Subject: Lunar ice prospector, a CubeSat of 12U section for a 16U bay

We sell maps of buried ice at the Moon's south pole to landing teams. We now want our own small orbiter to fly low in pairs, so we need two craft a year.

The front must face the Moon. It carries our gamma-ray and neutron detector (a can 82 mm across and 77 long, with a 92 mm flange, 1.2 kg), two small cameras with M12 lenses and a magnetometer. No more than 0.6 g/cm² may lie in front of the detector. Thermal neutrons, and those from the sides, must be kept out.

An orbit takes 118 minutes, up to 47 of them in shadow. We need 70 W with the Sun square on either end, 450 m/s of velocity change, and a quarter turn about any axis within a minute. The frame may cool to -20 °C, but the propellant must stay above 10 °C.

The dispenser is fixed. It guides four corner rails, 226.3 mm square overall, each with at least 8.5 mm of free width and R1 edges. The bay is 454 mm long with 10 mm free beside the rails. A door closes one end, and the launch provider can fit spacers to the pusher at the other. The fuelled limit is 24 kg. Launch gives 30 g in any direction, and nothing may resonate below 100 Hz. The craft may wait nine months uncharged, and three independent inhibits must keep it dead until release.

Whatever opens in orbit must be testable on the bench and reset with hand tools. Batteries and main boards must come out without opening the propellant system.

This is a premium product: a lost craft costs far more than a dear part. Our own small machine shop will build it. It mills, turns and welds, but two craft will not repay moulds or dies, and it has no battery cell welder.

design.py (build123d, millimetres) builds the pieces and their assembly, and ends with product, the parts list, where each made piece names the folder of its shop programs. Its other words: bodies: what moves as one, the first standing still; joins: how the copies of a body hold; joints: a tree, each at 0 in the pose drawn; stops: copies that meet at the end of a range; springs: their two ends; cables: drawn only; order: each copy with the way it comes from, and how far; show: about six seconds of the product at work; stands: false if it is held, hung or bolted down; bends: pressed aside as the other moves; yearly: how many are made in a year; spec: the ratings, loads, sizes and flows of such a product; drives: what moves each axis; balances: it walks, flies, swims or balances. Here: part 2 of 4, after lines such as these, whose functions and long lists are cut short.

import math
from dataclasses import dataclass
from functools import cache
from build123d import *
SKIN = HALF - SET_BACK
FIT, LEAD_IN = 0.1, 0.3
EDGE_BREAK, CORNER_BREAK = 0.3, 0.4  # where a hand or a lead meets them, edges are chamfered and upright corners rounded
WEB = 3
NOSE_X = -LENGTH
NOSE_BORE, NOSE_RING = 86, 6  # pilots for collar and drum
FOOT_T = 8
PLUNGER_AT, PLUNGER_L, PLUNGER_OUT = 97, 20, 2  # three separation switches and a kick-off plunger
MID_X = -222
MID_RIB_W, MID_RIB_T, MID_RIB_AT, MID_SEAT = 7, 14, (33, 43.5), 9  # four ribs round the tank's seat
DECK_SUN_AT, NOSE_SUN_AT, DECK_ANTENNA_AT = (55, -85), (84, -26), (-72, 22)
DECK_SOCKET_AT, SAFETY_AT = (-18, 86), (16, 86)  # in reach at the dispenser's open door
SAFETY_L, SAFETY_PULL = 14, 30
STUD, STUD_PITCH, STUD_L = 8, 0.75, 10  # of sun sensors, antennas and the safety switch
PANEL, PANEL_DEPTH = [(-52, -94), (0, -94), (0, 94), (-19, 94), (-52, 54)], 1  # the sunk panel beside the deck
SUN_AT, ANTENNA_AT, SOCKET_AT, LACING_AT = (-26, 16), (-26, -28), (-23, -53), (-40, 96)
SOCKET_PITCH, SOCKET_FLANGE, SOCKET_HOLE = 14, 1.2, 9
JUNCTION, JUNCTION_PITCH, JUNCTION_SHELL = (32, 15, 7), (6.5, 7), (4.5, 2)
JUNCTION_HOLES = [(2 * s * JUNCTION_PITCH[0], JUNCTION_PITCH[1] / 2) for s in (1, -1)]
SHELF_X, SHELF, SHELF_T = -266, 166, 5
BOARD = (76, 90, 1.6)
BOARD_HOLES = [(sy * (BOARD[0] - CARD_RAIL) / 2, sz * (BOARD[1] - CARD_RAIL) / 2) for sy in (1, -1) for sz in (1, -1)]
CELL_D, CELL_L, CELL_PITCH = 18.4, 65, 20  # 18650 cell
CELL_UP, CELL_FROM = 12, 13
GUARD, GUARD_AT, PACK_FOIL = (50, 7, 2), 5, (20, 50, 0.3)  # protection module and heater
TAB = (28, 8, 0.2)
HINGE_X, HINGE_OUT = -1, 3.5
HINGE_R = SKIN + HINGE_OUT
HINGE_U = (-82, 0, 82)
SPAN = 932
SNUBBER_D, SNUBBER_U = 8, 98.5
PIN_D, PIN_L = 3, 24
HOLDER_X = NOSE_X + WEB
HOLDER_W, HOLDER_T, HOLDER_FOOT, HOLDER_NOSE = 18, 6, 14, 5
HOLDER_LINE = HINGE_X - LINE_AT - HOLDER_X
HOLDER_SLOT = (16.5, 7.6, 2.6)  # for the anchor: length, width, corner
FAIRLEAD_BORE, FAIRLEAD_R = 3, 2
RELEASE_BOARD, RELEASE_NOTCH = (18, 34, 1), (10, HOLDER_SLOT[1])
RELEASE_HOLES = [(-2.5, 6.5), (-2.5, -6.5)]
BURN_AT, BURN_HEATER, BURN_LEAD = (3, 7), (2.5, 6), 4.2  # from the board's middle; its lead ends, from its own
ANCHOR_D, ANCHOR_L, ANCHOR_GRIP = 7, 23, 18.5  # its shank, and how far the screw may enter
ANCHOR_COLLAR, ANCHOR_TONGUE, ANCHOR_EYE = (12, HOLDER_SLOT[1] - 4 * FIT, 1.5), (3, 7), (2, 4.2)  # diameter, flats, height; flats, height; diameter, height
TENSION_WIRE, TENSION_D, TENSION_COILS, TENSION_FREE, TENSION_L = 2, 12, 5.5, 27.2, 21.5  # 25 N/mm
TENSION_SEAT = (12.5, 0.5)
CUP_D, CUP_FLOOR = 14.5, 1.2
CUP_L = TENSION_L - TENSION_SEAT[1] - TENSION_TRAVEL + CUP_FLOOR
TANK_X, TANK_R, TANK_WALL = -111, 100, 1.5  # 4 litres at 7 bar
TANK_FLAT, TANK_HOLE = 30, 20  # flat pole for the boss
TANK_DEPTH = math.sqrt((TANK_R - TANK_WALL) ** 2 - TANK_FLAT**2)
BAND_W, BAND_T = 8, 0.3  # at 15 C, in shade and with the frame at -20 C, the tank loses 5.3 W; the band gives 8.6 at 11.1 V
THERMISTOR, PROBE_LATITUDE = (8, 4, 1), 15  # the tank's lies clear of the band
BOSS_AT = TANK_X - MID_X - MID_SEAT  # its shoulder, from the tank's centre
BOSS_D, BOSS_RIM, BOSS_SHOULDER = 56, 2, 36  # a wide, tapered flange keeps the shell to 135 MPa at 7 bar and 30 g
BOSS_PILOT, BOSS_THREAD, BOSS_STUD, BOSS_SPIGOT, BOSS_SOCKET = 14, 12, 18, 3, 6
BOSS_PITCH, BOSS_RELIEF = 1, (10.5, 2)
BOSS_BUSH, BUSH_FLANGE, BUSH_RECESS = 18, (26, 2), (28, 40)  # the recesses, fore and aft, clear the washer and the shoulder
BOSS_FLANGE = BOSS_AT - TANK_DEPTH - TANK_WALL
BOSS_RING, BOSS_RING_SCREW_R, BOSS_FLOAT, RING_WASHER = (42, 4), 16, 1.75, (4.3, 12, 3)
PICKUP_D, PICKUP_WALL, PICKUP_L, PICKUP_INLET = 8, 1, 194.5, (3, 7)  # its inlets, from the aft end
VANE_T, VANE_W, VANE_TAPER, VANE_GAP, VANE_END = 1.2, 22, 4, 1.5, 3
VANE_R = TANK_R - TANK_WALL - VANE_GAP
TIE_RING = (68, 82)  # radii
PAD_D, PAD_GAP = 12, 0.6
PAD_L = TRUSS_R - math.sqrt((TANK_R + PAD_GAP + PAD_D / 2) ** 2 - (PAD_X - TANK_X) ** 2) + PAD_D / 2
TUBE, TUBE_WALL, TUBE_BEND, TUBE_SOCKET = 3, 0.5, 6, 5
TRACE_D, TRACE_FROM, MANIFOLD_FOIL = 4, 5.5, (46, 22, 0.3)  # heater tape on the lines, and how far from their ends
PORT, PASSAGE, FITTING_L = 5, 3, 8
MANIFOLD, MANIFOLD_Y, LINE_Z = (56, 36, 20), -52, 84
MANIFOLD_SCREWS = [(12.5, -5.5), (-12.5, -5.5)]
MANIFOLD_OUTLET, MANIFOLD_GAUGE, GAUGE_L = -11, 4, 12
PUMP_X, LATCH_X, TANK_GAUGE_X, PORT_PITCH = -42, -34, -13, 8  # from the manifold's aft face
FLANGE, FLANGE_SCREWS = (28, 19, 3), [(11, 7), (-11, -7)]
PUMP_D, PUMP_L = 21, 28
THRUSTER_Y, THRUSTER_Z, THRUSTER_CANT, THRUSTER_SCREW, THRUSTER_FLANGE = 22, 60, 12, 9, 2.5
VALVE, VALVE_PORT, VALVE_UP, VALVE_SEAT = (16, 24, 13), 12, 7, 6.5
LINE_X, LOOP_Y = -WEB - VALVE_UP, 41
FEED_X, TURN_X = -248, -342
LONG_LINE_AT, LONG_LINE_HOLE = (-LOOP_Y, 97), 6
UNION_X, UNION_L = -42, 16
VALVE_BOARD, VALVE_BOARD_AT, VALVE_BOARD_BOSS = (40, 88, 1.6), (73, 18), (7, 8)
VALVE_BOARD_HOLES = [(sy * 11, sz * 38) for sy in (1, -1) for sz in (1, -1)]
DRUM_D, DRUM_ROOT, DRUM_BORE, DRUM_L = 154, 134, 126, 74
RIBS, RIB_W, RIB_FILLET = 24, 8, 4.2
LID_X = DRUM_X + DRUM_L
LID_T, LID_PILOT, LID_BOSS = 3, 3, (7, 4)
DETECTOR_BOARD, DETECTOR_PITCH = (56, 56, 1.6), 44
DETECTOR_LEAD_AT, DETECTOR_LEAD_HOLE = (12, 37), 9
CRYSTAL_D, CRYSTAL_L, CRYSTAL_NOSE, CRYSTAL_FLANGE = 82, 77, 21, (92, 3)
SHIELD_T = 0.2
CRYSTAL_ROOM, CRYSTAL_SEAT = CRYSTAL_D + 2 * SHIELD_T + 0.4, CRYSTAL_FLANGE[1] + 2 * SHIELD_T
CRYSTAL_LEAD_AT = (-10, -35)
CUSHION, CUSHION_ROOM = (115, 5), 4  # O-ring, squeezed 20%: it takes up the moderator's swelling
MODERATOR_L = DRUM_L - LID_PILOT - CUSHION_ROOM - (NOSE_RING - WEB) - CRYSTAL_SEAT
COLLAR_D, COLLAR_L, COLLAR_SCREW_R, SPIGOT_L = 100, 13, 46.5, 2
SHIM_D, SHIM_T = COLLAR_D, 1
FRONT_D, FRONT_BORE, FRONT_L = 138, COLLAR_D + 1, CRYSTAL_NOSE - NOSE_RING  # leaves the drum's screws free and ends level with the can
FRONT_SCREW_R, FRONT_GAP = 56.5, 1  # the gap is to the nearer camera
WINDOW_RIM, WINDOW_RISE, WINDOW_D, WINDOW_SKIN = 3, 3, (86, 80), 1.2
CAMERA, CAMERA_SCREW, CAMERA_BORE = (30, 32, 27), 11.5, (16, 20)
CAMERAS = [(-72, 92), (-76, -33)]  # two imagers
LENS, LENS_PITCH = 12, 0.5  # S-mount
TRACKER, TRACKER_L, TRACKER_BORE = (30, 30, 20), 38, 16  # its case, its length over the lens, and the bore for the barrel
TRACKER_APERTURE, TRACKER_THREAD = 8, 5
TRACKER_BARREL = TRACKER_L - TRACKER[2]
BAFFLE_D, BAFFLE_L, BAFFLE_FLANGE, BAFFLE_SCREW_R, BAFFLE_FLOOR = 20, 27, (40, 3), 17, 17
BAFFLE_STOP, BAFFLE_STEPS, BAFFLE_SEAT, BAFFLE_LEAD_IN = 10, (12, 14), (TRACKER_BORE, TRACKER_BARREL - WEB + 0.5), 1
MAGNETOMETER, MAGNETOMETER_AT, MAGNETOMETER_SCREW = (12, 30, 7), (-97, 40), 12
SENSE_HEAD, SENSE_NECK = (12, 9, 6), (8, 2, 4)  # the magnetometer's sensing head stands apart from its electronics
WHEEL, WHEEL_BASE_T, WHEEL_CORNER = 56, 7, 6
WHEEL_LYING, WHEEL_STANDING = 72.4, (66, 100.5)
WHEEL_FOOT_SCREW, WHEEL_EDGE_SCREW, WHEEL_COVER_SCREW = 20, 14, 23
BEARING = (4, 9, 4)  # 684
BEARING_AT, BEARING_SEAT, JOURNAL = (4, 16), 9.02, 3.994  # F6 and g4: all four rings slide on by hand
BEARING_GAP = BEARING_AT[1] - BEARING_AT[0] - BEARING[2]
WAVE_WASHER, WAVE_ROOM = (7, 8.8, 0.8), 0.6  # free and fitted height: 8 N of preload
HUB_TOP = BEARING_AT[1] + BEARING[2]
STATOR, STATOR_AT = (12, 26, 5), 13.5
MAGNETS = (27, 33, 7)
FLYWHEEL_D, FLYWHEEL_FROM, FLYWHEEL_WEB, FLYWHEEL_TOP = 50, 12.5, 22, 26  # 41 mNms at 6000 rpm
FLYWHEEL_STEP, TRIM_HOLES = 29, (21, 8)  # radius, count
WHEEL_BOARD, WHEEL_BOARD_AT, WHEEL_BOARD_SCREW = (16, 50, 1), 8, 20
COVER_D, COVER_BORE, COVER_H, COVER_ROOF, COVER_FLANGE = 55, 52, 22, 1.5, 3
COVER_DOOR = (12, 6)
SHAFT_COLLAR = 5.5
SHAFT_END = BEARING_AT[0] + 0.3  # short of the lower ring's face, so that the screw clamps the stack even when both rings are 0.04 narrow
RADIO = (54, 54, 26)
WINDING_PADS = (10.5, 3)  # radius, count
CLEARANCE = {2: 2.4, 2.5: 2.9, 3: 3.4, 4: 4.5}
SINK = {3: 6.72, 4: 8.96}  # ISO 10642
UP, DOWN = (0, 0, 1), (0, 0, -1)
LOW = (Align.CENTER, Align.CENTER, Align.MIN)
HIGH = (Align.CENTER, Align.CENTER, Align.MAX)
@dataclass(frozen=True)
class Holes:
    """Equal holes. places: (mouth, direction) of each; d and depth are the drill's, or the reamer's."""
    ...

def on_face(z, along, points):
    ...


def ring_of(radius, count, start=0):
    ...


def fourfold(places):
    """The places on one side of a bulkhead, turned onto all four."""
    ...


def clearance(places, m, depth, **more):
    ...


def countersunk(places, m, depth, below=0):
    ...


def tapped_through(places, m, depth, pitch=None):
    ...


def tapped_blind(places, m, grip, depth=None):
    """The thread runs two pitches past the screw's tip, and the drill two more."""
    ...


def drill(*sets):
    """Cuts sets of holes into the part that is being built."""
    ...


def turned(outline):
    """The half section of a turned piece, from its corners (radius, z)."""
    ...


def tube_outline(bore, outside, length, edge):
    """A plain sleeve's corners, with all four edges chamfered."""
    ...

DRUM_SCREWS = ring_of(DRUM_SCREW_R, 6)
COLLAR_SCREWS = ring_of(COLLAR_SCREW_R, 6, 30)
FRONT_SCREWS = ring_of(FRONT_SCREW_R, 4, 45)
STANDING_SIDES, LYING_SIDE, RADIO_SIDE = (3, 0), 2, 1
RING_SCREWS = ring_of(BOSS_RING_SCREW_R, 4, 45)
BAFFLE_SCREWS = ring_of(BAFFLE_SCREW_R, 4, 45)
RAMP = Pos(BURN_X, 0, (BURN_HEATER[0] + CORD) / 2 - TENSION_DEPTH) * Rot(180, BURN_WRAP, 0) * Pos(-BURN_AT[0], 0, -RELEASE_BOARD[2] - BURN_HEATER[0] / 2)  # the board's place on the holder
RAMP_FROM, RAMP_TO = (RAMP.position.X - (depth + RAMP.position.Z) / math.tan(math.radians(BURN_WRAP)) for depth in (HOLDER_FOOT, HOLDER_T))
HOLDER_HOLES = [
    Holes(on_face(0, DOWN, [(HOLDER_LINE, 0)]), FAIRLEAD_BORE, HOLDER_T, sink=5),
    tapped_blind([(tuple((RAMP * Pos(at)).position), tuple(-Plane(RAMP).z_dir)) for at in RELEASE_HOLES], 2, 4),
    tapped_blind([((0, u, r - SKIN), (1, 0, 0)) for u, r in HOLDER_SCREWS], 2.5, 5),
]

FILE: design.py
def make_release_holder():
    """Seat of the stowed wing's tip. Its ramp backs the burn heaters, and its slot keeps the anchor from turning."""
    shoulder = HOLDER_LINE - HOLDER_NOSE
    with BuildPart() as holder:
        with BuildSketch():
            Polygon((0, -HOLDER_W / 2), (shoulder, -HOLDER_W / 2), (HOLDER_LINE, -HOLDER_NOSE), (HOLDER_LINE, HOLDER_NOSE), (shoulder, HOLDER_W / 2), (0, HOLDER_W / 2), align=None)
            with Locations((HOLDER_LINE, 0)):
                Circle(HOLDER_NOSE)
                Circle(FAIRLEAD_BORE / 2, mode=Mode.SUBTRACT)
        extrude(amount=-HOLDER_T)
        fillet(holder.edges().group_by(Axis.Z)[0].filter_by(GeomType.CIRCLE).sort_by(SortBy.RADIUS)[0], FAIRLEAD_R)
        with BuildSketch(Plane.XZ):
            Polygon((0, -HOLDER_FOOT), (RAMP_FROM, -HOLDER_FOOT), (RAMP_TO, -HOLDER_T), (0, -HOLDER_T), align=None)
        extrude(amount=HOLDER_W / 2, both=True)
        with BuildSketch(Plane.XY.offset(-HOLDER_T)):
            RectangleRounded(2 * HOLDER_SLOT[0], *HOLDER_SLOT[1:])
        extrude(amount=-HOLDER_FOOT, mode=Mode.SUBTRACT)
        drill(*HOLDER_HOLES)
    return holder.part


ANCHOR_OUTLINE = [
    (0, -ANCHOR_L), (ANCHOR_D / 2 - 0.5, -ANCHOR_L), (ANCHOR_D / 2, 0.5 - ANCHOR_L), (ANCHOR_D / 2, 0), (ANCHOR_COLLAR[0] / 2, 0),
    (ANCHOR_COLLAR[0] / 2, ANCHOR_COLLAR[2]), (ANCHOR_D / 2, ANCHOR_COLLAR[2]), (ANCHOR_D / 2, ANCHOR_TONGUE[1]), (0, ANCHOR_TONGUE[1]),
]
ANCHOR_HOLES = [
    tapped_blind(on_face(-ANCHOR_L, UP, [(0, 0)]), 4, ANCHOR_GRIP),
    Holes([((0, s * ANCHOR_TONGUE[0] / 2, ANCHOR_EYE[1]), (0, -s, 0)) for s in (1, -1)], ANCHOR_EYE[0], ANCHOR_TONGUE[0], sink=ANCHOR_EYE[0] + 1),
]


def make_line_anchor():
    """The tensioner's plunger. The line is spliced through its eye. Its shank guides the spring and takes the screw"""
    d, flats, collar = ANCHOR_COLLAR
    with BuildPart() as anchor:
        revolve(turned(ANCHOR_OUTLINE), Axis.Z)
        for across, z in ((flats, 0), (ANCHOR_TONGUE[0], collar)):
            with BuildSketch(Plane.XY.offset(z)):
                with GridLocations(0, across + d, 1, 2):
                    Rectangle(d, d)
            extrude(amount=ANCHOR_TONGUE[1], mode=Mode.SUBTRACT)
        drill(*ANCHOR_HOLES)
    return anchor.part


CUP_OUTLINE = [(0, 0), (CUP_D / 2 - 0.5, 0), (CUP_D / 2, 0.5), (CUP_D / 2, CUP_L), (0, CUP_L)]
CUP_HOLES = [clearance(on_face(CUP_L, DOWN, [(0, 0)]), 4, CUP_L, seat=(TENSION_SEAT[0], CUP_L - CUP_FLOOR))]


def make_spring_cup():
    """The gap under its rim shows the line's tension. In an overload the rim lands on the nose plate."""
    with BuildPart() as cup:
        revolve(turned(CUP_OUTLINE), Axis.Z)
        drill(*CUP_HOLES)
    return cup.part


def make_tension_spring():
    """Keeps the line taut as it creeps"""
    return make_ring(TENSION_D - 2 * TENSION_WIRE, TENSION_D, TENSION_L)


# ================================================================ tank and feed
def make_tank_half():
    """Spun from sheet."""
    inner = TANK_R - TANK_WALL
    with BuildPart() as half:
        with Locations((0, 0, TANK_DEPTH)):
            Sphere(TANK_R)
        split(bisect_by=Plane.XY.offset(TANK_DEPTH), keep=Keep.BOTTOM)
        split(bisect_by=Plane.XY.offset(-TANK_WALL), keep=Keep.TOP)
        with BuildPart(mode=Mode.SUBTRACT):
            with Locations((0, 0, TANK_DEPTH)):
                Sphere(inner)
            split(bisect_by=Plane.XY, keep=Keep.TOP)
        Cylinder(TANK_HOLE / 2, 4 * TANK_WALL, mode=Mode.SUBTRACT)
    return half.part


BOSS_END = -BOSS_FLANGE - BOSS_SPIGOT
PILOT_L = MID_SEAT - 0.3
BOSS_OUTLINE = [
    (0, BOSS_END), (TANK_HOLE / 2 - 0.55, BOSS_END), (TANK_HOLE / 2 - 0.05, BOSS_END + 0.5), (TANK_HOLE / 2 - 0.05, -BOSS_FLANGE),
    (BOSS_D / 2, -BOSS_FLANGE), (BOSS_D / 2, BOSS_RIM - BOSS_FLANGE), (BOSS_SHOULDER / 2, 0),
    (BOSS_PILOT / 2 - 0.02, 0), (BOSS_PILOT / 2 - 0.02, PILOT_L - 1), (BOSS_PILOT / 2 - 1.02, PILOT_L),
    (BOSS_RELIEF[0] / 2, PILOT_L), (BOSS_RELIEF[0] / 2, PILOT_L + BOSS_RELIEF[1]), (BOSS_THREAD / 2, PILOT_L + BOSS_RELIEF[1]),
    (BOSS_THREAD / 2, BOSS_STUD - 0.7), (BOSS_THREAD / 2 - 0.7, BOSS_STUD), (0, BOSS_STUD),
]
BOSS_HOLES = [
    tapped_blind(on_face(BOSS_STUD, DOWN, [(0, 0)]), PORT, 5),
    Holes(on_face(BOSS_END, UP, [(0, 0)]), PICKUP_D + FIT, BOSS_SOCKET, True, sink=PICKUP_D + 2),
    Holes(on_face(BOSS_STUD, DOWN, [(0, 0)]), PASSAGE, BOSS_STUD - BOSS_END - BOSS_SOCKET),
]


def make_tank_boss():
    """The fore one is the outlet and is clamped; the aft one takes the fill valve and slides in the boss ring."""
    with BuildPart() as boss:
        revolve(turned(BOSS_OUTLINE), Axis.Z)
        drill(*BOSS_HOLES)
    return boss.part


BUSH_L, BUSH_R = MID_SEAT / 2 - 2 * FIT, BOSS_BUSH / 2 - 0.02
BOSS_BUSH_OUTLINE = [
    (BOSS_PILOT / 2 + 0.5, 0), (BUSH_FLANGE[0] / 2, 0), (BUSH_FLANGE[0] / 2, BUSH_FLANGE[1]), (BUSH_R, BUSH_FLANGE[1]), (BUSH_R, BUSH_L - LEAD_IN),
    (BUSH_R - LEAD_IN, BUSH_L), (BOSS_PILOT / 2 + LEAD_IN, BUSH_L), (BOSS_PILOT / 2, BUSH_L - LEAD_IN), (BOSS_PILOT / 2, 0.5),
]


def make_boss_bush():
    """One from each side keeps the clamped boss off the bulkhead's metal, so that the tank holds its warmth"""
    with BuildPart() as bush:
        revolve(turned(BOSS_BUSH_OUTLINE), Axis.Z)
    return bush.part


BOSS_RING_OUTLINE = tube_outline(BOSS_PILOT, *BOSS_RING, LEAD_IN)
BOSS_RING_HOLES = [tapped_through(on_face(0, UP, RING_SCREWS), 4, BOSS_RING[1])]


def make_boss_ring():
    """Floats on the deck until the frame is closed, and is then clamped where the welded tank's free boss has put it"""
    with BuildPart() as ring:
        revolve(turned(BOSS_RING_OUTLINE), Axis.Z)
        drill(*BOSS_RING_HOLES)
    return ring.part


PICKUP_HOLES = [Holes(fourfold([((PICKUP_D / 2, 0, PICKUP_L - PICKUP_INLET[1]), (-1, 0, 0))])[:2], PICKUP_INLET[0], PICKUP_D)]


def make_pickup_tube():
    """Draws from the aft pole, where thrust settles the propellant, and carries the vanes"""
    with BuildPart() as tube:
        add(make_ring(PICKUP_D - 2 * PICKUP_WALL, PICKUP_D, PICKUP_L))
        drill(*PICKUP_HOLES)
    return tube.part


def vane_outline():
    """x runs from the tank's axis; the origin is the tank's centre, the aft pole lies toward +y."""
    with BuildSketch() as outline:
        Circle(VANE_R)
        with Locations((0, -VANE_TAPER)):
            Circle(VANE_R - VANE_W, mode=Mode.SUBTRACT)
        with Locations((PICKUP_D / 2, 0)):
            Rectangle(TANK_R, 2 * (TANK_DEPTH - VANE_END), align=(Align.MIN, Align.CENTER), mode=Mode.INTERSECT)
    return outline.sketch


def make_vane():
    """Runs from pole to pole and widens aft, so that in weightlessness it leads the liquid to the tube's inlets"""
    with BuildPart() as vane:
        extrude(vane_outline(), VANE_T)
    return vane.part


def tie_ring_outline():
    with BuildSketch() as outline:
        Circle(TIE_RING[1])
        Circle(TIE_RING[0], mode=Mode.SUBTRACT)
        with PolarLocations(VANE_R - VANE_W - 3 * FIT, 4, 45):
            Rectangle(VANE_W, VANE_T + 2 * FIT, align=(Align.MIN, Align.CENTER), mode=Mode.SUBTRACT)
    return outline.sketch


def make_tie_ring():
    """Braces the four vanes at the equator"""
    with BuildPart() as ring:
        extrude(tie_ring_outline(), VANE_T)
    return ring.part


PAD_HOLES = [tapped_blind(on_face(0, UP, [(0, 0)]), 4, 8)]


def make_tank_pad():
    """A snubber: the tank hangs on its bosses, and meets it only in a knock"""
    with BuildPart() as pad:
        Cylinder(PAD_D / 2, PAD_L, align=LOW)
        with Locations((0, 0, PAD_L - PAD_D / 2)):
            Cylinder(PAD_D, PAD_D, align=LOW, mode=Mode.SUBTRACT)
            Sphere(PAD_D / 2)
        drill(*PAD_HOLES)
    return pad.part


def manifold_side(side, x, points):
    return [((x + side * -px, side * MANIFOLD[1] / 2, pz), (0, -side, 0)) for px, pz in points]


OUTLET_PORTS = [((-MANIFOLD[0], y, 0), (1, 0, 0)) for y in (MANIFOLD_OUTLET, MANIFOLD_GAUGE)]
MANIFOLD_HOLES = [  # inlet, the tank's gauge, latch valve, cross passage, pump, outlet and the line's gauge
    tapped_blind([((0, 0, 0), (-1, 0, 0))], PORT, 5),
    Holes([((0, 0, 0), (-1, 0, 0))], 3.3, -LATCH_X - PORT_PITCH / 2 + 1, True),
    tapped_blind(manifold_side(1, TANK_GAUGE_X, [(0, 0)]), PORT, 5),
    Holes(manifold_side(1, TANK_GAUGE_X, [(0, 0)]), PASSAGE - 0.5, MANIFOLD[1] / 2, True),
    Holes(manifold_side(1, LATCH_X + PORT_PITCH / 2, [(0, 0)]), PASSAGE, MANIFOLD[1] / 2, True),
    Holes(manifold_side(1, LATCH_X - PORT_PITCH / 2, [(0, 0)]) + manifold_side(-1, PUMP_X + PORT_PITCH / 2, [(0, 0)]), PASSAGE, MANIFOLD[1] / 2 + 0.5),
    tapped_blind(OUTLET_PORTS, PORT, 5, 7.4),
    Holes(OUTLET_PORTS, PASSAGE - 0.5, MANIFOLD[0] + PUMP_X - PORT_PITCH / 2 - 0.3),
    Holes(manifold_side(-1, PUMP_X - PORT_PITCH / 2, [(0, 0)]), PASSAGE, MANIFOLD[1] / 2 + MANIFOLD_GAUGE, True),
    tapped_blind(manifold_side(1, LATCH_X, FLANGE_SCREWS) + manifold_side(-1, PUMP_X, FLANGE_SCREWS), 2, 3),
    tapped_blind([((0, y, z), (-1, 0, 0)) for y, z in MANIFOLD_SCREWS], 3, 5),
]


def make_manifold():
    with BuildPart() as block:
        with BuildSketch():
            with Locations((-MANIFOLD[0] / 2, 0)):
                RectangleRounded(MANIFOLD[0], MANIFOLD[1], 1)
        extrude(amount=MANIFOLD[2] / 2, both=True)
        drill(*MANIFOLD_HOLES)
    return block.part


OUTLET_X = TANK_X - BOSS_AT - BOSS_STUD
FEED_LINE = [(OUTLET_X - FITTING_L + TUBE_SOCKET, 0, 0), (FEED_X, 0, 0), (FEED_X, 0, LINE_Z), (FEED_X, MANIFOLD_Y, LINE_Z), (SHELF_X + FITTING_L - TUBE_SOCKET, MANIFOLD_Y, LINE_Z)]
VALVE_END = VALVE_PORT - TUBE_SOCKET
MANIFOLD_END, OUTLET_Y, UNION_END = SHELF_X - MANIFOLD[0], MANIFOLD_Y + MANIFOLD_OUTLET, UNION_L / 2 - TUBE_SOCKET
LONG_LINE = [(MANIFOLD_END - FITTING_L + TUBE_SOCKET, OUTLET_Y, LINE_Z), (TURN_X, OUTLET_Y, LINE_Z), (TURN_X, *LONG_LINE_AT), (UNION_X - UNION_END, *LONG_LINE_AT)]
ELBOW_LINE = [(UNION_X + UNION_END, *LONG_LINE_AT), (LINE_X, *LONG_LINE_AT), (LINE_X, -LOOP_Y, THRUSTER_Z), (LINE_X, -THRUSTER_Y - VALVE_END, THRUSTER_Z)]
CROSS_LINE = [(0, VALVE_END - THRUSTER_Y, 0), (0, THRUSTER_Y - VALVE_END, 0)]
LOOP_LINE = [(0, THRUSTER_Y + VALVE_END, THRUSTER_Z), (0, LOOP_Y, THRUSTER_Z), (0, LOOP_Y, -THRUSTER_Z), (0, THRUSTER_Y + VALVE_END, -THRUSTER_Z)]


def bent_tube(corners, outside=TUBE, bore=TUBE - 2 * TUBE_WALL):
    with BuildPart() as tube:
        with BuildLine() as path:
            FilletPolyline(*corners, radius=TUBE_BEND) if len(corners) > 2 else Line(*corners)
        with BuildSketch(Plane(origin=corners[0], z_dir=Vector(corners[1]) - Vector(corners[0]))):
            Circle(outside / 2)
            Circle(bore / 2, mode=Mode.SUBTRACT)
        sweep(path=path.wire())
    return tube.part


def make_feed_line():
    return bent_tube(FEED_LINE)


def make_long_line():
    return bent_tube(LONG_LINE)


def make_elbow_line():
    return bent_tube(ELBOW_LINE)


def make_cross_line():
    return bent_tube(CROSS_LINE)


def make_loop_line():
    return bent_tube(LOOP_LINE)


# ================================================================ instruments
DRUM_HOLES = [tapped_blind(on_face(0, UP, DRUM_SCREWS), 3, 7), tapped_blind(on_face(DRUM_L, DOWN, DRUM_SCREWS), 3, 7)]
DRUM_LEAD_IN = 0.5


def make_drum():
    """The spectrometer's housing. Its ribs stiffen it and take the screws."""
    with BuildPart() as drum:
        with BuildSketch() as section:
            Circle(DRUM_ROOT / 2)
            with PolarLocations(DRUM_D / 2 - 2 * RIB_W, RIBS):
                SlotOverall(4 * RIB_W, RIB_W)
            fillet(section.vertices().filter_by(lambda v: abs(math.hypot(v.X, v.Y) - DRUM_ROOT / 2) < 0.01), RIB_FILLET)
            Circle(DRUM_BORE / 2, mode=Mode.SUBTRACT)
        extrude(amount=DRUM_L)
        chamfer(drum.edges().filter_by(GeomType.CIRCLE).filter_by(lambda e: abs(e.radius - DRUM_BORE / 2) < 0.01), DRUM_LEAD_IN)
        drill(*DRUM_HOLES)
    return drum.part


DETECTOR_SCREWS = [(sy * DETECTOR_PITCH / 2, sz * DETECTOR_PITCH / 2) for sy in (1, -1) for sz in (1, -1)]
LID_HOLES = [
    tapped_through(on_face(-LID_BOSS[1], UP, DETECTOR_SCREWS), 2.5, LID_BOSS[1] + LID_T),
    Holes(on_face(0, UP, [DETECTOR_LEAD_AT]), DETECTOR_LEAD_HOLE, LID_T),
    countersunk(on_face(LID_T, DOWN, DRUM_SCREWS), 3, LID_T),
]


def make_drum_lid():
    with BuildPart() as lid:
        Cylinder(DRUM_D / 2 + 1, LID_T, align=LOW)
        with BuildSketch():  # pilot, which also squeezes the cushion
            Circle((DRUM_BORE - FIT) / 2)
            Circle(CUSHION[0] / 2 - 1.5, mode=Mode.SUBTRACT)
        extrude(amount=-LID_PILOT)
        with Locations(*DETECTOR_SCREWS):
            Cylinder(LID_BOSS[0] / 2, LID_BOSS[1], align=HIGH)
        drill(*LID_HOLES)
    return lid.part


MODERATOR_OUTLINE = tube_outline(CRYSTAL_ROOM, DRUM_BORE - 0.6, MODERATOR_L, 0.5)


def make_moderator():
    """Slows the neutrons that come from the sides, so that the crystal's shield can stop them."""
    with BuildPart() as sleeve:
        revolve(turned(MODERATOR_OUTLINE), Axis.Z)
    return sleeve.part


FRONT_MODERATOR_HOLES = [Holes(on_face(0, UP, FRONT_SCREWS), CLEARANCE[3], FRONT_L)]  # wide for M2.5: in the cold it shrinks more than the nose plate


def make_front_moderator():
    """Closes round the part of the can that stands out of the nose plate. A pocket clears the nearer camera."""
    with BuildPart() as sleeve:
        with BuildSketch():
            Circle(FRONT_D / 2)
            Circle(FRONT_BORE / 2, mode=Mode.SUBTRACT)
            with Locations(CAMERAS[1]):
                RectangleRounded(CAMERA[0] + 2 * FRONT_GAP, CAMERA[1] + 2 * FRONT_GAP, 2 + FRONT_GAP, mode=Mode.SUBTRACT)
        extrude(amount=FRONT_L)
        drill(*FRONT_MODERATOR_HOLES)
    return sleeve.part


SPIGOT_R = (NOSE_BORE - FIT) / 2
COLLAR_OUTLINE = [
    (CRYSTAL_ROOM / 2, -SHIM_T - SPIGOT_L), (SPIGOT_R - 0.4, -SHIM_T - SPIGOT_L), (SPIGOT_R, 0.4 - SHIM_T - SPIGOT_L), (SPIGOT_R, 0),
    (COLLAR_D / 2 - 0.3, 0), (COLLAR_D / 2, 0.3), (COLLAR_D / 2, COLLAR_L - 0.3), (COLLAR_D / 2 - 0.3, COLLAR_L),
    (NOSE_BORE / 2 + 0.4, COLLAR_L), (NOSE_BORE / 2, COLLAR_L - 0.4), (NOSE_BORE / 2, COLLAR_L - SPIGOT_L - 0.5), (CRYSTAL_ROOM / 2, COLLAR_L - SPIGOT_L - 0.5),
]
COLLAR_HOLES = [clearance(on_face(COLLAR_L, DOWN, COLLAR_SCREWS), 2.5, COLLAR_L)]


def make_collar():
    with BuildPart() as collar:
        revolve(turned(COLLAR_OUTLINE), Axis.Z)
        drill(*COLLAR_HOLES)
    return collar.part


def shim_outline():
    with BuildSketch() as outline:
        Circle(SHIM_D / 2)
        Circle(NOSE_BORE / 2 + 0.2, mode=Mode.SUBTRACT)
        with Locations(*COLLAR_SCREWS):
            Circle(CLEARANCE[2.5] / 2, mode=Mode.SUBTRACT)
    return outline.sketch


def make_shim():
    """Sets the window's gap to the crystal."""
    with BuildPart() as shim:
        extrude(shim_outline(), SHIM_T)
    return shim.part


WINDOW_TOP = WINDOW_RIM + WINDOW_RISE
WINDOW_OUTLINE = [
    (CRYSTAL_ROOM / 2, -SPIGOT_L), (SPIGOT_R - 0.4, -SPIGOT_L), (SPIGOT_R, 0.4 - SPIGOT_L), (SPIGOT_R, 0), (COLLAR_D / 2, 0),
    (COLLAR_D / 2, WINDOW_RIM - 0.5), (COLLAR_D / 2 - 0.5, WINDOW_RIM), (WINDOW_D[0] / 2, WINDOW_RIM), (WINDOW_D[1] / 2, WINDOW_TOP), (0, WINDOW_TOP),
    (0, WINDOW_TOP - WINDOW_SKIN), (WINDOW_D[1] / 2 - 1.5, WINDOW_TOP - WINDOW_SKIN), (CRYSTAL_ROOM / 2, WINDOW_RIM - 1),
]
WINDOW_HOLES = [clearance(on_face(WINDOW_RIM, DOWN, COLLAR_SCREWS), 2.5, WINDOW_RIM)]


def make_window():
    with BuildPart() as window:
        revolve(turned(WINDOW_OUTLINE), Axis.Z)
        drill(*WINDOW_HOLES)
    return window.part


CAMERA_HOLES = [
    tapped_blind(on_face(0, UP, [(s * CAMERA_SCREW, 0) for s in (1, -1)]), 3, 5),
    tapped_through(on_face(CAMERA_BORE[1], UP, [(0, 0)]), LENS, CAMERA[2] - CAMERA_BORE[1], LENS_PITCH),
]

def make_camera_housing():
    with BuildPart() as housing:
        with BuildSketch():
            RectangleRounded(CAMERA[0], CAMERA[1], 2)
        extrude(amount=CAMERA[2])
        Cylinder(CAMERA_BORE[0] / 2, CAMERA_BORE[1], align=LOW, mode=Mode.SUBTRACT)
        drill(*CAMERA_HOLES)
    return housing.part


BAFFLE_STEP_L = (BAFFLE_L - BAFFLE_FLOOR) / len(BAFFLE_STEPS)
BAFFLE_FLANGE_R, BAFFLE_MOUTH_R = BAFFLE_FLANGE[0] / 2, BAFFLE_STEPS[-1] / 2
BAFFLE_OUTLINE = [  # flange and mouth are chamfered; the steps inside stay sharp, so that they throw no light at the lens
    (0, BAFFLE_FLOOR), (0, 0), (BAFFLE_FLANGE_R - EDGE_BREAK, 0), (BAFFLE_FLANGE_R, EDGE_BREAK),
    (BAFFLE_FLANGE_R, BAFFLE_FLANGE[1] - EDGE_BREAK), (BAFFLE_FLANGE_R - EDGE_BREAK, BAFFLE_FLANGE[1]), (BAFFLE_D / 2, BAFFLE_FLANGE[1]),
    (BAFFLE_D / 2, BAFFLE_L - EDGE_BREAK), (BAFFLE_D / 2 - EDGE_BREAK, BAFFLE_L), (BAFFLE_MOUTH_R + EDGE_BREAK, BAFFLE_L), (BAFFLE_MOUTH_R, BAFFLE_L - EDGE_BREAK),
    *[(d / 2, BAFFLE_FLOOR + (n + end) * BAFFLE_STEP_L) for n, d in enumerate(BAFFLE_STEPS) for end in (0, 1)][-2::-1],
]
BAFFLE_HOLES = [Holes(on_face(0, UP, [(0, 0)]), BAFFLE_STOP, BAFFLE_FLOOR, seat=BAFFLE_SEAT), clearance(on_face(0, UP, BAFFLE_SCREWS), 2.5, BAFFLE_FLANGE[1])]


def make_baffle():
    """Sits on the star tracker's barrel, and its screws draw the tracker against the deck. Its black steps keep out light from more
    than 40 degrees off the axis"""
    with BuildPart() as baffle:
        revolve(turned(BAFFLE_OUTLINE), Axis.Z)
        drill(*BAFFLE_HOLES)
        chamfer(baffle.faces().sort_by(Axis.Z)[0].inner_wires().sort_by(SortBy.LENGTH)[-1].edges(), BAFFLE_LEAD_IN)
    return baffle.part


# ================================================================ reaction wheels
WHEEL_BOARD_SCREWS = ring_of(WHEEL_BOARD_SCREW, 3, 30)
COVER_SCREWS = [(sx * WHEEL_COVER_SCREW, sy * WHEEL_COVER_SCREW) for sx in (1, -1) for sy in (1, -1)]
WHEEL_BASE_HOLES = [
    tapped_through(on_face(WHEEL_BOARD_AT, DOWN, WHEEL_BOARD_SCREWS), 2, WHEEL_BOARD_AT),
    tapped_through(on_face(WHEEL_BASE_T, DOWN, COVER_SCREWS), 2.5, WHEEL_BASE_T),
    tapped_through(on_face(WHEEL_BASE_T, DOWN, [(s * WHEEL_FOOT_SCREW, 0) for s in (1, -1)]), 3, WHEEL_BASE_T),
    Holes(on_face(WHEEL_BASE_T, DOWN, ring_of(*WINDING_PADS)), 4, 1.5, True),  # under the windings' solder joints
    tapped_blind([((s * WHEEL_EDGE_SCREW, -WHEEL / 2, WHEEL_BASE_T / 2), (0, 1, 0)) for s in (1, -1)], 3, 5),
]


def make_wheel_base():
    """Stands on its back or on its edge, so that one unit serves all three axes."""
    with BuildPart() as base:
        with BuildSketch():
            RectangleRounded(WHEEL, WHEEL, WHEEL_CORNER)
        extrude(amount=WHEEL_BASE_T)
        with BuildSketch():  # pilot for the cover, with lands for the board
            Circle((COVER_BORE - FIT) / 2)
            with BuildSketch(mode=Mode.SUBTRACT) as room:
                Circle(COVER_BORE / 2 - 2)
                with PolarLocations(WHEEL_BOARD_SCREW + 3, 3, 30):
                    SlotOverall(12, 6, mode=Mode.SUBTRACT)
                fillet(room.vertices().filter_by(lambda v: abs(math.hypot(v.X, v.Y) - COVER_BORE / 2 + 2) < 0.01 and abs(v.Y) > 0.01), 2.6)
        extrude(amount=WHEEL_BOARD_AT)
        Cylinder(STATOR[0] / 2 + 1, STATOR_AT, align=LOW)
        Cylinder(STATOR[0] / 2 - 0.02, HUB_TOP, align=LOW)
        chamfer(base.edges().sort_by(Axis.Z)[-1], LEAD_IN)
        Cylinder(BEARING_SEAT / 2, HUB_TOP, align=LOW, mode=Mode.SUBTRACT)  # seat of both 684 bearings
        chamfer(base.edges().filter_by(GeomType.CIRCLE).filter_by(lambda e: abs(e.radius - BEARING_SEAT / 2) < 0.001), LEAD_IN)
        drill(*WHEEL_BASE_HOLES)
    return base.part


COVER_HOLES = [clearance(on_face(COVER_FLANGE, DOWN, COVER_SCREWS), 2.5, COVER_FLANGE), Holes(on_face(COVER_H, DOWN, ring_of(14, 4, 45)), 12, COVER_ROOF)]


def make_wheel_cover():
    with BuildPart() as cover:
        with BuildSketch():
            RectangleRounded(WHEEL, WHEEL, WHEEL_CORNER)
        extrude(amount=COVER_FLANGE)
        Cylinder(COVER_D / 2, COVER_H, align=LOW)
        Cylinder(COVER_BORE / 2, COVER_H - COVER_ROOF, align=LOW, mode=Mode.SUBTRACT)
        with Locations((0, WHEEL / 2, 0)):
            Box(COVER_DOOR[0], 12, COVER_DOOR[1], align=LOW, mode=Mode.SUBTRACT)  # door for the plug
        drill(*COVER_HOLES)
    return cover.part


FLYWHEEL_OUTLINE = [
    (MAGNETS[1] / 2 + 0.4, FLYWHEEL_FROM), (FLYWHEEL_D / 2 - 0.5, FLYWHEEL_FROM), (FLYWHEEL_D / 2, FLYWHEEL_FROM + 0.5),
    (FLYWHEEL_D / 2, FLYWHEEL_TOP - 0.5), (FLYWHEEL_D / 2 - 0.5, FLYWHEEL_TOP), (0, FLYWHEEL_TOP), (0, FLYWHEEL_WEB), (FLYWHEEL_STEP / 2, FLYWHEEL_WEB),
    (FLYWHEEL_STEP / 2, FLYWHEEL_FROM + MAGNETS[2]), (MAGNETS[1] / 2, FLYWHEEL_FROM + MAGNETS[2]), (MAGNETS[1] / 2, FLYWHEEL_FROM + 0.4),
]
FLYWHEEL_HOLES = [
    Holes(on_face(FLYWHEEL_WEB, UP, [(0, 0)]), BEARING[0], FLYWHEEL_TOP - FLYWHEEL_WEB, ream=True),
    Holes(on_face(FLYWHEEL_TOP, DOWN, ring_of(10, 6)), 6, FLYWHEEL_TOP - FLYWHEEL_WEB),
    tapped_blind(on_face(FLYWHEEL_TOP, DOWN, ring_of(*TRIM_HOLES)), 2, 4),
]


def make_flywheel():
    """Also the motor's outer rotor: the magnet ring is bonded into its rim. With shaft and magnets in, it is balanced to G1 by
    grub screws in the rim's eight holes. Each rotor needs others, so they are not drawn"""
    with BuildPart() as wheel:
        revolve(turned(FLYWHEEL_OUTLINE), Axis.Z)
        drill(*FLYWHEEL_HOLES)
    return wheel.part


JOURNAL_R, PRESS_R = JOURNAL / 2, BEARING[0] / 2 + 0.015
SHAFT_OUTLINE = [
    (0, SHAFT_END), (JOURNAL_R - 0.3, SHAFT_END), (JOURNAL_R, SHAFT_END + 0.3), (JOURNAL_R, HUB_TOP), (SHAFT_COLLAR / 2, HUB_TOP),
    (SHAFT_COLLAR / 2, FLYWHEEL_WEB), (PRESS_R, FLYWHEEL_WEB), (PRESS_R, FLYWHEEL_TOP - 0.3), (PRESS_R - 0.3, FLYWHEEL_TOP), (0, FLYWHEEL_TOP),
]
SHAFT_HOLES = [tapped_blind(on_face(SHAFT_END, UP, [(0, 0)]), 2, 3.7)]


def make_wheel_shaft():
    with BuildPart() as shaft:
        revolve(turned(SHAFT_OUTLINE), Axis.Z)
        drill(*SHAFT_HOLES)
    return shaft.part


SPACER_OUTLINE = tube_outline(WAVE_WASHER[0], BEARING[1] - 0.04, BEARING_GAP - WAVE_ROOM, 0.2)
SLEEVE_OUTLINE = tube_outline(BEARING[0] + 0.05, SHAFT_COLLAR, BEARING_GAP, 0.1)


def make_bearing_spacer():
    """Bonded in, it is the hub's shoulder. The upper outer ring lies on it, and the wave washer pushes the lower one away."""
    with BuildPart() as spacer:
        revolve(turned(SPACER_OUTLINE), Axis.Z)
    return spacer.part


def make_shaft_sleeve():
    """The shaft's screw clamps both inner rings through it."""
    with BuildPart() as sleeve:
        revolve(turned(SLEEVE_OUTLINE), Axis.Z)
    return sleeve.part


# ================================================================ circuit boards, bare
def board(size, corner, holes):
    with BuildPart() as plate:
        with BuildSketch():
            RectangleRounded(size[0], size[1], corner)
            for points, d in holes:
                with Locations(*points):
                    Circle(d / 2, mode=Mode.SUBTRACT)
        extrude(amount=size[2])
    return plate.part


def make_power_board():
    return board(BOARD, 2, [(BOARD_HOLES, 2.7)])


def make_computer_board():
    return board(BOARD, 2, [(BOARD_HOLES, 2.7)])


def make_valve_board():
    return board(VALVE_BOARD, 2, [(VALVE_BOARD_HOLES, 2.7)])


def make_detector_board():
    return board(DETECTOR_BOARD, 4, [(DETECTOR_SCREWS, 2.7)])


def make_release_board():
    with BuildPart() as plate:
        add(board(RELEASE_BOARD, 2, [(RELEASE_HOLES, 2.2)]))
        with BuildSketch():  # room for the line's anchor
            with Locations((-RELEASE_BOARD[0] / 2, 0)):
                RectangleRounded(2 * RELEASE_NOTCH[0], RELEASE_NOTCH[1], 1)
        extrude(amount=RELEASE_BOARD[2], mode=Mode.SUBTRACT)
    return plate.part


def make_wheel_board():
    with BuildPart() as plate:
        with BuildSketch():
            Circle(WHEEL_BOARD[1] / 2)
            Circle(WHEEL_BOARD[0] / 2, mode=Mode.SUBTRACT)
            with Locations(*WHEEL_BOARD_SCREWS):
                Circle(1.1, mode=Mode.SUBTRACT)
        extrude(amount=WHEEL_BOARD[2])
    return plate.part


# ================================================================ bought parts
CAP_HEAD = {2: (3.8, 1.5), 2.5: (4.5, 2), 3: (5.5, 2.5), 4: (7, 3)}  # ISO 4762: head, key
BUTTON_HEAD = {2.5: (4.7, 1.4, 1.5), 3: (5.7, 1.65, 2), 4: (7.6, 2.2, 2.5)}  # ISO 7380: head, height, key
SUNK_KEY = {3: 2, 4: 2.5}


def screw(m, length, head, top, key):
    tip = 0.12 * m
    with BuildPart() as part:
        revolve(turned([(0, -length), (m / 2 - tip, -length), (m / 2, tip - length), *head, (0, top)]), Axis.Z)
        with BuildSketch(Plane.XY.offset(top)):
            RegularPolygon(key / 2, 6, major_radius=False)
        extrude(amount=-0.42 * m, mode=Mode.SUBTRACT)
    return part.part


@cache
def make_cap_screw(m, length):
    d, key = CAP_HEAD[m]
    return screw(m, length, [(m / 2, 0), (d / 2, 0), (d / 2, 0.9 * m), (d / 2 - 0.08 * m, m)], m, key)


@cache
def make_button_screw(m, length):
    d, h, key = BUTTON_HEAD[m]
    return screw(m, length, [(m / 2, 0), (d / 2, 0), (d / 2, 0.15 * h), (0.45 * d, 0.42 * h), (0.35 * d, 0.76 * h), (0.22 * d, h)], h, key)


@cache
def make_sunk_screw(m, length):
    return screw(m, length, [(m / 2, (m - SINK[m]) / 2), (SINK[m] / 2, 0)], 0, SUNK_KEY[m])


def make_pan_screw():
    """ISO 7045 M2 x 5"""
    with BuildPart() as part:
        revolve(turned([(0, -5), (0.76, -5), (1, -4.76), (1, 0), (2, 0), (2, 0.7), (1.7, 1.25), (1.2, 1.6), (0, 1.6)]), Axis.Z)
        with BuildSketch(Plane.XY.offset(1.6)):
            Rectangle(2, 0.5)
            Rectangle(0.5, 2)
        extrude(amount=-1, mode=Mode.SUBTRACT)
    return part.part


def make_ring(bore, outside, width):
    """Washers, sleeves, bearing rings and the magnet ring."""
    with BuildPart() as ring:
        with BuildSketch():
            Circle(outside / 2)
            Circle(bore / 2, mode=Mode.SUBTRACT)
        extrude(amount=width)
    return ring.part


def make_bush(hole, length):
    """Polyimide tube, bonded into a hole that cables pass"""
    return make_ring(hole - 0.6, hole - FIT, length)


def make_cushion():
    with BuildPart() as ring:
        Torus(sum(CUSHION) / 2, CUSHION[1] / 2)
    return ring.part


def make_pin(length):
    with BuildPart() as pin:
        Cylinder(PIN_D / 2, length, align=LOW)
        chamfer(pin.edges().filter_by(GeomType.CIRCLE), 0.3)
    return pin.part


def make_tank_nut():
    with BuildPart() as nut:
        with BuildSketch():
            RegularPolygon(9, 6, major_radius=False)
            Circle(BOSS_THREAD / 2, mode=Mode.SUBTRACT)
        extrude(amount=6)
    return nut.part


def make_battery_cell():
    with BuildPart() as cell:
        revolve(turned([(0, 0), (8.8, 0), (CELL_D / 2, 0.5), (CELL_D / 2, 63.3), (8.8, 63.8), (3.3, 63.8), (3.3, CELL_L), (0, CELL_L)]), Axis.Z)
    return cell.part


def make_battery():
    """Three cells in series: the middle one lies the other way round, and a welded tab links it at each end.
    The protection module lies across them, and the cells' taps end in it."""
    cell = make_battery_cell()
    with BuildPart() as battery:
        with Locations((-CELL_PITCH, 0, 0), (CELL_PITCH, 0, 0), Location((0, 0, CELL_L), (180, 0, 0))):
            add(cell)
        with Locations((CELL_PITCH / 2, 0, -TAB[2]), (-CELL_PITCH / 2, 0, CELL_L)):
            add(make_block(TAB))
        with Locations(Plane(origin=(0, -CELL_D / 2 + FIT, GUARD_AT), x_dir=(1, 0, 0), z_dir=(0, -1, 0))):
            add(make_block(GUARD))
    return battery.part


def make_block(size):
    """Small units that lie flat: cell tabs, wing terminals, thermistors and heater foils."""
    with BuildPart() as block:
        with BuildSketch():
            RectangleRounded(size[0], size[1], 1)
        extrude(amount=size[2])
    return block.part


def make_snubber(height):
    with BuildPart() as snubber:
        Cylinder(SNUBBER_D / 2, height, align=LOW)
        fillet(snubber.edges().sort_by(Axis.Z)[-1], 0.5)
    return snubber.part


def make_burn_heater():
    d, length = BURN_HEATER
    with BuildPart() as heater:
        with Locations(Location((0, 0, d / 2), (90, 0, 0))):
            Cylinder(d / 2, length)
            Cylinder(0.25, 2 * BURN_LEAD)
        with GridLocations(0, 2 * BURN_LEAD, 1, 2):
            Box(0.6, 0.6, d / 2 + 0.3, align=LOW)
    return heater.part


def make_trace_heater(corners):
    """Heater tape, wound on a line up to its fittings"""
    ends = [Vector(end) + (Vector(toward) - Vector(end)).normalized() * TRACE_FROM for end, toward in (corners[:2], corners[:-3:-1])]
    return bent_tube([tuple(ends[0]), *corners[1:-1], tuple(ends[1])], TRACE_D, TUBE + 0.04)


def make_stator():
    bore, outside, stack = STATOR
    with BuildPart() as stator:
        add(make_ring(bore, outside, stack))
        with Locations((0, 0, stack / 2)):
            with PolarLocations(10, 6):
                Box(3.6, 7, stack + 3)  # six coils
            with PolarLocations(outside / 2, 6, 30):
                Box(8, 1.5, stack, mode=Mode.SUBTRACT)
    return stator.part


def make_junction():
    """Eight keyed sockets, which look along the body."""
    d, height = JUNCTION_SHELL
    with BuildPart() as block:
        add(make_block(JUNCTION))
        sockets = [(column * JUNCTION_PITCH[0], row * JUNCTION_PITCH[1] / 2) for column in range(-2, 3) for row in (1, -1)]
        with BuildSketch(Plane.XY.offset(JUNCTION[2])):
            with Locations(*[at for at in sockets if at not in JUNCTION_HOLES]):
                Circle(d / 2)
                Circle(d / 2 - 0.5, mode=Mode.SUBTRACT)
                with Locations((0, d / 2 - 0.6)):
                    Rectangle(0.6, 0.6)
        extrude(amount=height)
        with Locations(*JUNCTION_HOLES):
            Cylinder(CLEARANCE[2.5] / 2, JUNCTION[2], align=LOW, mode=Mode.SUBTRACT)
    return block.part


def make_safety_switch():
    with BuildPart() as switch:
        with BuildSketch():
            RegularPolygon(5.5, 6, major_radius=False)
        extrude(amount=WEB)
        Cylinder(STUD / 2, SAFETY_L, align=HIGH)
        with Locations((0, 0, WEB)):
            Cylinder((PIN_D + FIT) / 2, SAFETY_L, align=HIGH, mode=Mode.SUBTRACT)
    return switch.part


def make_safety_pin():
    with BuildPart() as pin:
        revolve(turned([(0, 1 - SAFETY_L), (1, 1 - SAFETY_L), (PIN_D / 2, 2 - SAFETY_L), (PIN_D / 2, 0), (3, 0), (3, 14), (6, 16), (6, 19), (0, 19)]), Axis.Z)
    return pin.part


def make_sun_sensor():
    with BuildPart() as sensor:
        revolve(turned([(0, -STUD_L), (STUD / 2, -STUD_L), (STUD / 2, 0), (9.5, 0), (9.5, 1.6), (8.9, 2.2), (4, 2.2), (4, 1), (0, 1)]), Axis.Z)
    return sensor.part


def make_sun_window():
    with BuildPart() as window:
        Cylinder(4, 1, align=LOW)
    return window.part


def make_antenna():
    with BuildPart() as antenna:
        revolve(turned([(0, -STUD_L), (2.5, -STUD_L), (2.5, -6), (STUD / 2, -6), (STUD / 2, 0), (10, 0), (10, 1.3), (9.7, 1.6), (0, 1.6)]), Axis.Z)
    return antenna.part


def make_service_socket():
    with BuildPart() as socket:
        add(make_block((11, 18.5, SOCKET_FLANGE)))
        Cylinder(4.3, 10, align=HIGH)
        with BuildSketch():
            RectangleRounded(5, 8.5, 1.5)
        extrude(amount=2.6)
        with BuildSketch(Plane.XY.offset(2.6)):
            RectangleRounded(3.4, 7, 1)
        extrude(amount=-2, mode=Mode.SUBTRACT)
        with GridLocations(0, SOCKET_PITCH, 1, 2):
            Cylinder(1.2, SOCKET_FLANGE, align=LOW, mode=Mode.SUBTRACT)
    return socket.part


def make_plunger_case():
    with BuildPart() as case:
        Cylinder(3, PLUNGER_L, align=HIGH)
        Cylinder(1.55, 8, align=HIGH, mode=Mode.SUBTRACT)
    return case.part


def make_plunger():
    with BuildPart() as plunger:
        with Locations((0, 0, PLUNGER_OUT)):
            Cylinder(1.5, 8, align=HIGH)
        fillet(plunger.edges().sort_by(Axis.Z)[-1], 1)
    return plunger.part


def make_heater_band():
    with BuildPart() as band:
        with BuildSketch(Plane.XZ):
            Circle(TANK_R + BAND_T)
            Circle(TANK_R, mode=Mode.SUBTRACT)
            Rectangle(2 * TANK_R, BAND_W, align=(Align.MIN, Align.CENTER), mode=Mode.INTERSECT)
        revolve(axis=Axis.Z)
    return band.part


def make_tube_fitting():
    with BuildPart() as fitting:
        with BuildSketch():
            RegularPolygon(4, 6, major_radius=False)
        extrude(amount=FITTING_L)
        Cylinder(PORT / 2, 5, align=HIGH)
        Cylinder(TUBE / 2 - TUBE_WALL, 2 * FITTING_L, mode=Mode.SUBTRACT)
        with Locations((0, 0, FITTING_L)):
            Cylinder(TUBE / 2, TUBE_SOCKET, align=HIGH, mode=Mode.SUBTRACT)
    return fitting.part


def make_tube_union():
    with BuildPart() as union:
        with BuildSketch():
            RegularPolygon(4, 6, major_radius=False)
            Circle(TUBE / 2, mode=Mode.SUBTRACT)
        extrude(amount=UNION_L / 2, both=True)
        Cylinder(TUBE / 2, 2 * UNION_END)
        Cylinder(TUBE / 2 - TUBE_WALL, UNION_L, mode=Mode.SUBTRACT)
    return union.part


def make_tube_plug():
    with BuildPart() as plug:
        Cylinder(TUBE / 2, TUBE_SOCKET, align=HIGH)
        Cylinder(TUBE, 3, align=LOW)
    return plug.part


def make_fill_valve():
    with BuildPart() as valve:
        with BuildSketch():
            RegularPolygon(5, 6, major_radius=False)
        extrude(amount=4)
        Cylinder(3.5, 9, align=LOW)  # sealing cap
        Cylinder(PORT / 2, 5, align=HIGH)
        Cylinder(1, 10, mode=Mode.SUBTRACT)
    return valve.part


def face_mounted(d, length):
    """A unit with two ports in its flange."""
    with BuildPart() as unit:
        add(make_block(FLANGE))
        Cylinder(d / 2, length, align=LOW)
        chamfer(unit.edges().sort_by(Axis.Z)[-1], 0.8)
        with Locations(*FLANGE_SCREWS):
            Cylinder(1.2, FLANGE[2], align=LOW, mode=Mode.SUBTRACT)
        with GridLocations(PORT_PITCH, 0, 2, 1):
            Cylinder(1, 5, align=LOW, mode=Mode.SUBTRACT)
        with Locations((0, 0, 4)):
            Box(PORT_PITCH, 1.5, 1.5, mode=Mode.SUBTRACT)
    return unit.part


def make_latch_valve():
    return face_mounted(14, 20)


def make_pump_case():
    with BuildPart() as case:
        add(face_mounted(PUMP_D, PUMP_L))
        with Locations((0, 0, 8)):
            Cylinder(5.05, 16.1, align=LOW, mode=Mode.SUBTRACT)
    return case.part


def make_pump_rotor():
    with BuildPart() as rotor:
        with Locations((0, 0, 8.05)):
            Cylinder(5, 16, align=LOW)
    return rotor.part


def make_thruster_valve():
    """The line runs through it from side to side; its seat feeds the thruster through the deck."""
    with BuildPart() as valve:
        with BuildSketch():
            RectangleRounded(VALVE[0], VALVE[1], 2)
        extrude(amount=VALVE[2])
        Cylinder(VALVE_SEAT / 2 - 0.15, WEB, align=HIGH)
        with BuildSketch(Plane.YZ):
            with Locations((0, VALVE_UP)):
                RegularPolygon(4, 6, major_radius=False)
        extrude(amount=VALVE_PORT, both=True)
        with Locations(Location((0, 0, VALVE_UP), (0, 90, 0))):
            Cylinder(TUBE / 2 - TUBE_WALL, 2 * VALVE_PORT, mode=Mode.SUBTRACT)
        with Locations(*[Plane(origin=(s * VALVE_END, 0, VALVE_UP), z_dir=(s, 0, 0)) for s in (1, -1)]):
            Cylinder(TUBE / 2, TUBE_SOCKET, align=LOW, mode=Mode.SUBTRACT)
        with Locations((0, 0, VALVE_UP)):
            Cylinder(0.6, VALVE_UP + WEB, align=HIGH, mode=Mode.SUBTRACT)
        with GridLocations(0, 2 * THRUSTER_SCREW, 1, 2):
            Cylinder(1.25, 6, align=LOW, mode=Mode.SUBTRACT)
    return valve.part


def make_thruster():
    with BuildPart() as thruster:
        with BuildSketch():
            SlotOverall(24, 13, rotation=90)
        extrude(amount=THRUSTER_FLANGE)
        Cylinder(2.5, 8, align=LOW)  # thermal stand-off
        Cylinder(0.6, 7, align=LOW, mode=Mode.SUBTRACT)
        with GridLocations(0, 2 * THRUSTER_SCREW, 1, 2):
            Cylinder(1.45, THRUSTER_FLANGE, align=LOW, mode=Mode.SUBTRACT)
        canted = Plane(origin=(0, 0, 6), z_dir=Vector(UP).rotate(Axis.Y, THRUSTER_CANT), x_dir=(0, 1, 0))
        with Locations(canted):
            with Locations((0, 0, 0.5)):
                Cylinder(5, 9, align=LOW)  # catalyst chamber in its heat shield
            with Locations((0, 0, 9.5)):
                Cone(2, 4.8, 9, align=LOW)
                Cone(0.6, 4.3, 9, align=LOW, mode=Mode.SUBTRACT)
            Cylinder(0.6, 9.5, align=LOW, mode=Mode.SUBTRACT)
    return thruster.part


def make_pressure_sensor():
    with BuildPart() as sensor:
        with BuildSketch():
            RegularPolygon(4, 6, major_radius=False)
        extrude(amount=GAUGE_L)
        Cylinder(PORT / 2, 5, align=HIGH)
    return sensor.part


def make_crystal(skin=0):
    with BuildPart() as can:
        with Locations((0, 0, -CRYSTAL_NOSE - skin)):
            Cylinder(CRYSTAL_D / 2 + skin, CRYSTAL_L + 2 * skin, align=LOW)
        chamfer(can.edges().filter_by(GeomType.CIRCLE), 1)
        with Locations((0, 0, -skin)):
            Cylinder(CRYSTAL_FLANGE[0] / 2 + skin, CRYSTAL_FLANGE[1] + 2 * skin, align=LOW)
    return can.part


def make_neutron_shield():
    """Stops thermal neutrons, so that the crystal counts the epithermal ones, which hydrogen in the soil thins out"""
    with BuildPart() as shield:
        add(make_crystal(SHIELD_T))
        add(make_crystal(), mode=Mode.SUBTRACT)
        with Locations(CRYSTAL_LEAD_AT):
            Cylinder(1.5, CRYSTAL_L, align=LOW, mode=Mode.SUBTRACT)
    return shield.part


def make_camera():
    with BuildPart() as camera:
        revolve(turned([(0, -14), (7.5, -14), (7.5, 0), (6, 0), (6, 7), (5.2, 7), (4, 5), (0, 5.6)]), Axis.Z)
    return camera.part


def make_star_tracker():
    """Its face lies on the deck's inside, and its barrel looks through deck and baffle"""
    r, front, glass = TRACKER_BORE / 2 - FIT, TRACKER_BARREL, TRACKER_APERTURE / 2
    with BuildPart() as tracker:
        with BuildSketch():
            RectangleRounded(TRACKER[0], TRACKER[1], 2)
        extrude(amount=-TRACKER[2])
        revolve(turned([(0, 0), (r, 0), (r, front - 0.5), (r - 0.5, front), (glass + 1.2, front), (glass, front - 2), (0, front - 1.4)]), Axis.Z)
        with Locations(*BAFFLE_SCREWS):
            Cylinder(1.25, TRACKER_THREAD, align=HIGH, mode=Mode.SUBTRACT)
    return tracker.part


def make_magnetometer():
    with BuildPart() as unit:
        add(make_block(MAGNETOMETER))
        with Locations((0, (MAGNETOMETER[1] + SENSE_NECK[1]) / 2)):
            Box(*SENSE_NECK, align=LOW)
        with Locations((0, (MAGNETOMETER[1] + SENSE_HEAD[1]) / 2 + SENSE_NECK[1], MAGNETOMETER[2] - SENSE_HEAD[2])):  # clear of a screw's tip
            add(make_block(SENSE_HEAD))
        with GridLocations(0, 2 * MAGNETOMETER_SCREW, 1, 2):
            Cylinder(1.2, MAGNETOMETER[2], align=LOW, mode=Mode.SUBTRACT)
            with Locations((0, 0, WEB)):
                Cylinder(2.2, MAGNETOMETER[2], align=LOW, mode=Mode.SUBTRACT)
    return unit.part


def make_radio():
    with BuildPart() as radio:
        with BuildSketch():
            RectangleRounded(RADIO[0], RADIO[1], WHEEL_CORNER)
        extrude(amount=RADIO[2])
        with GridLocations(2 * WHEEL_FOOT_SCREW, 0, 2, 1):
            Cylinder(1.5, 7, align=LOW, mode=Mode.SUBTRACT)
    return radio.part


# ================================================================ places
CRAFT = Pos(0, 0, SPAN / 2)
SIDES = [CRAFT * Rot(90 * k, 0, 0) for k in range(4)]  # top, near, bottom, far
SIDE_NAMES = ["top", "near", "bottom", "far"]
AFT, FORE = (1, 0, 0), (-1, 0, 0)
FLIP = Rot(0, 180, 0)


def place(origin, z_dir, x_dir=None):
    return Plane(origin=origin, z_dir=z_dir, x_dir=x_dir).location


def aft(x, y=0, z=0):
    """A piece whose own z points aft."""
    return place((x, y, z), AFT, (0, 1, 0))


def fore(x, y=0, z=0):
    return place((x, y, z), FORE, (0, -1, 0))


def on_sides(*places):
    return [side * p for side in SIDES for p in places]


def on_craft(*places):
    return [CRAFT * p for p in places]


def on_skin(points, lift=0):
    return on_sides(*[Pos(x, u, SKIN + lift) for x, u in points])


WINGS = on_sides(aft(HINGE_X, 0, HINGE_R))
HINGES = [wing * Pos(u, 0, 0) for wing in WINGS for u in HINGE_U]
WHEELS = [SIDES[LYING_SIDE] * place((-WEB, WHEEL_LYING, WHEEL_LYING), FORE, DOWN)]
WHEELS += [SIDES[k] * place((-WEB - WHEEL / 2, *WHEEL_STANDING), DOWN, (0, -1, 0)) for k in STANDING_SIDES]
WHEEL_NAMES = ["roll wheel", "pitch wheel", "yaw wheel"]
PUMP = CRAFT * place((SHELF_X + PUMP_X, MANIFOLD_Y - MANIFOLD[1] / 2, LINE_Z), (0, -1, 0), AFT)
LATCH = CRAFT * place((SHELF_X + LATCH_X, MANIFOLD_Y + MANIFOLD[1] / 2, LINE_Z), (0, 1, 0), FORE)
TANK_GAUGE = CRAFT * place((SHELF_X + TANK_GAUGE_X, MANIFOLD_Y + MANIFOLD[1] / 2, LINE_Z), (0, 1, 0), FORE)
TANK_PROBE = SIDES[2] * Pos(TANK_X, 0, 0) * Rot(-45, -PROBE_LATITUDE, 0) * Pos(0, 0, TANK_R)
PLUNGERS = on_sides(fore(NOSE_X - FOOT_T, PLUNGER_AT, PLUNGER_AT))
SWITCH_SIDES, KICK_OFF_SIDE = (0, 2, 3), 1
HOLDERS = on_skin([(HOLDER_X, 0)])
RELEASE_BOARDS = [holder * RAMP for holder in HOLDERS]
VALVE_CARD = CRAFT * fore(-VALVE_BOARD_BOSS[1], *VALVE_BOARD_AT)
CELL_X = MID_X - CELL_UP
COLLAR_X = NOSE_X - SHIM_T
DETECTOR_X = LID_X - LID_BOSS[1]
CRYSTAL_X = NOSE_X + NOSE_RING + SHIELD_T
SPRING_SEAT_X = NOSE_X + TENSION_SEAT[1]
CUP_X = SPRING_SEAT_X - TENSION_L - CUP_FLOOR
SUN_SENSORS = on_skin([SUN_AT], -PANEL_DEPTH) + on_craft(aft(0, *DECK_SUN_AT), fore(NOSE_X, *NOSE_SUN_AT))
SERVICE_SOCKETS = on_skin([SOCKET_AT], -PANEL_DEPTH) + on_craft(aft(0, *DECK_SOCKET_AT))
SAFETY = CRAFT * aft(0, *SAFETY_AT)
FOIL_AT = (SHELF_X - MANIFOLD[0] / 2, MANIFOLD_Y - 4, LINE_Z + MANIFOLD[2] / 2)


def on_wings(*places):
    return [wing * p for wing in WINGS for p in places]


def on_wheels(*places):
    return [wheel * p for wheel in WHEELS for p in places]
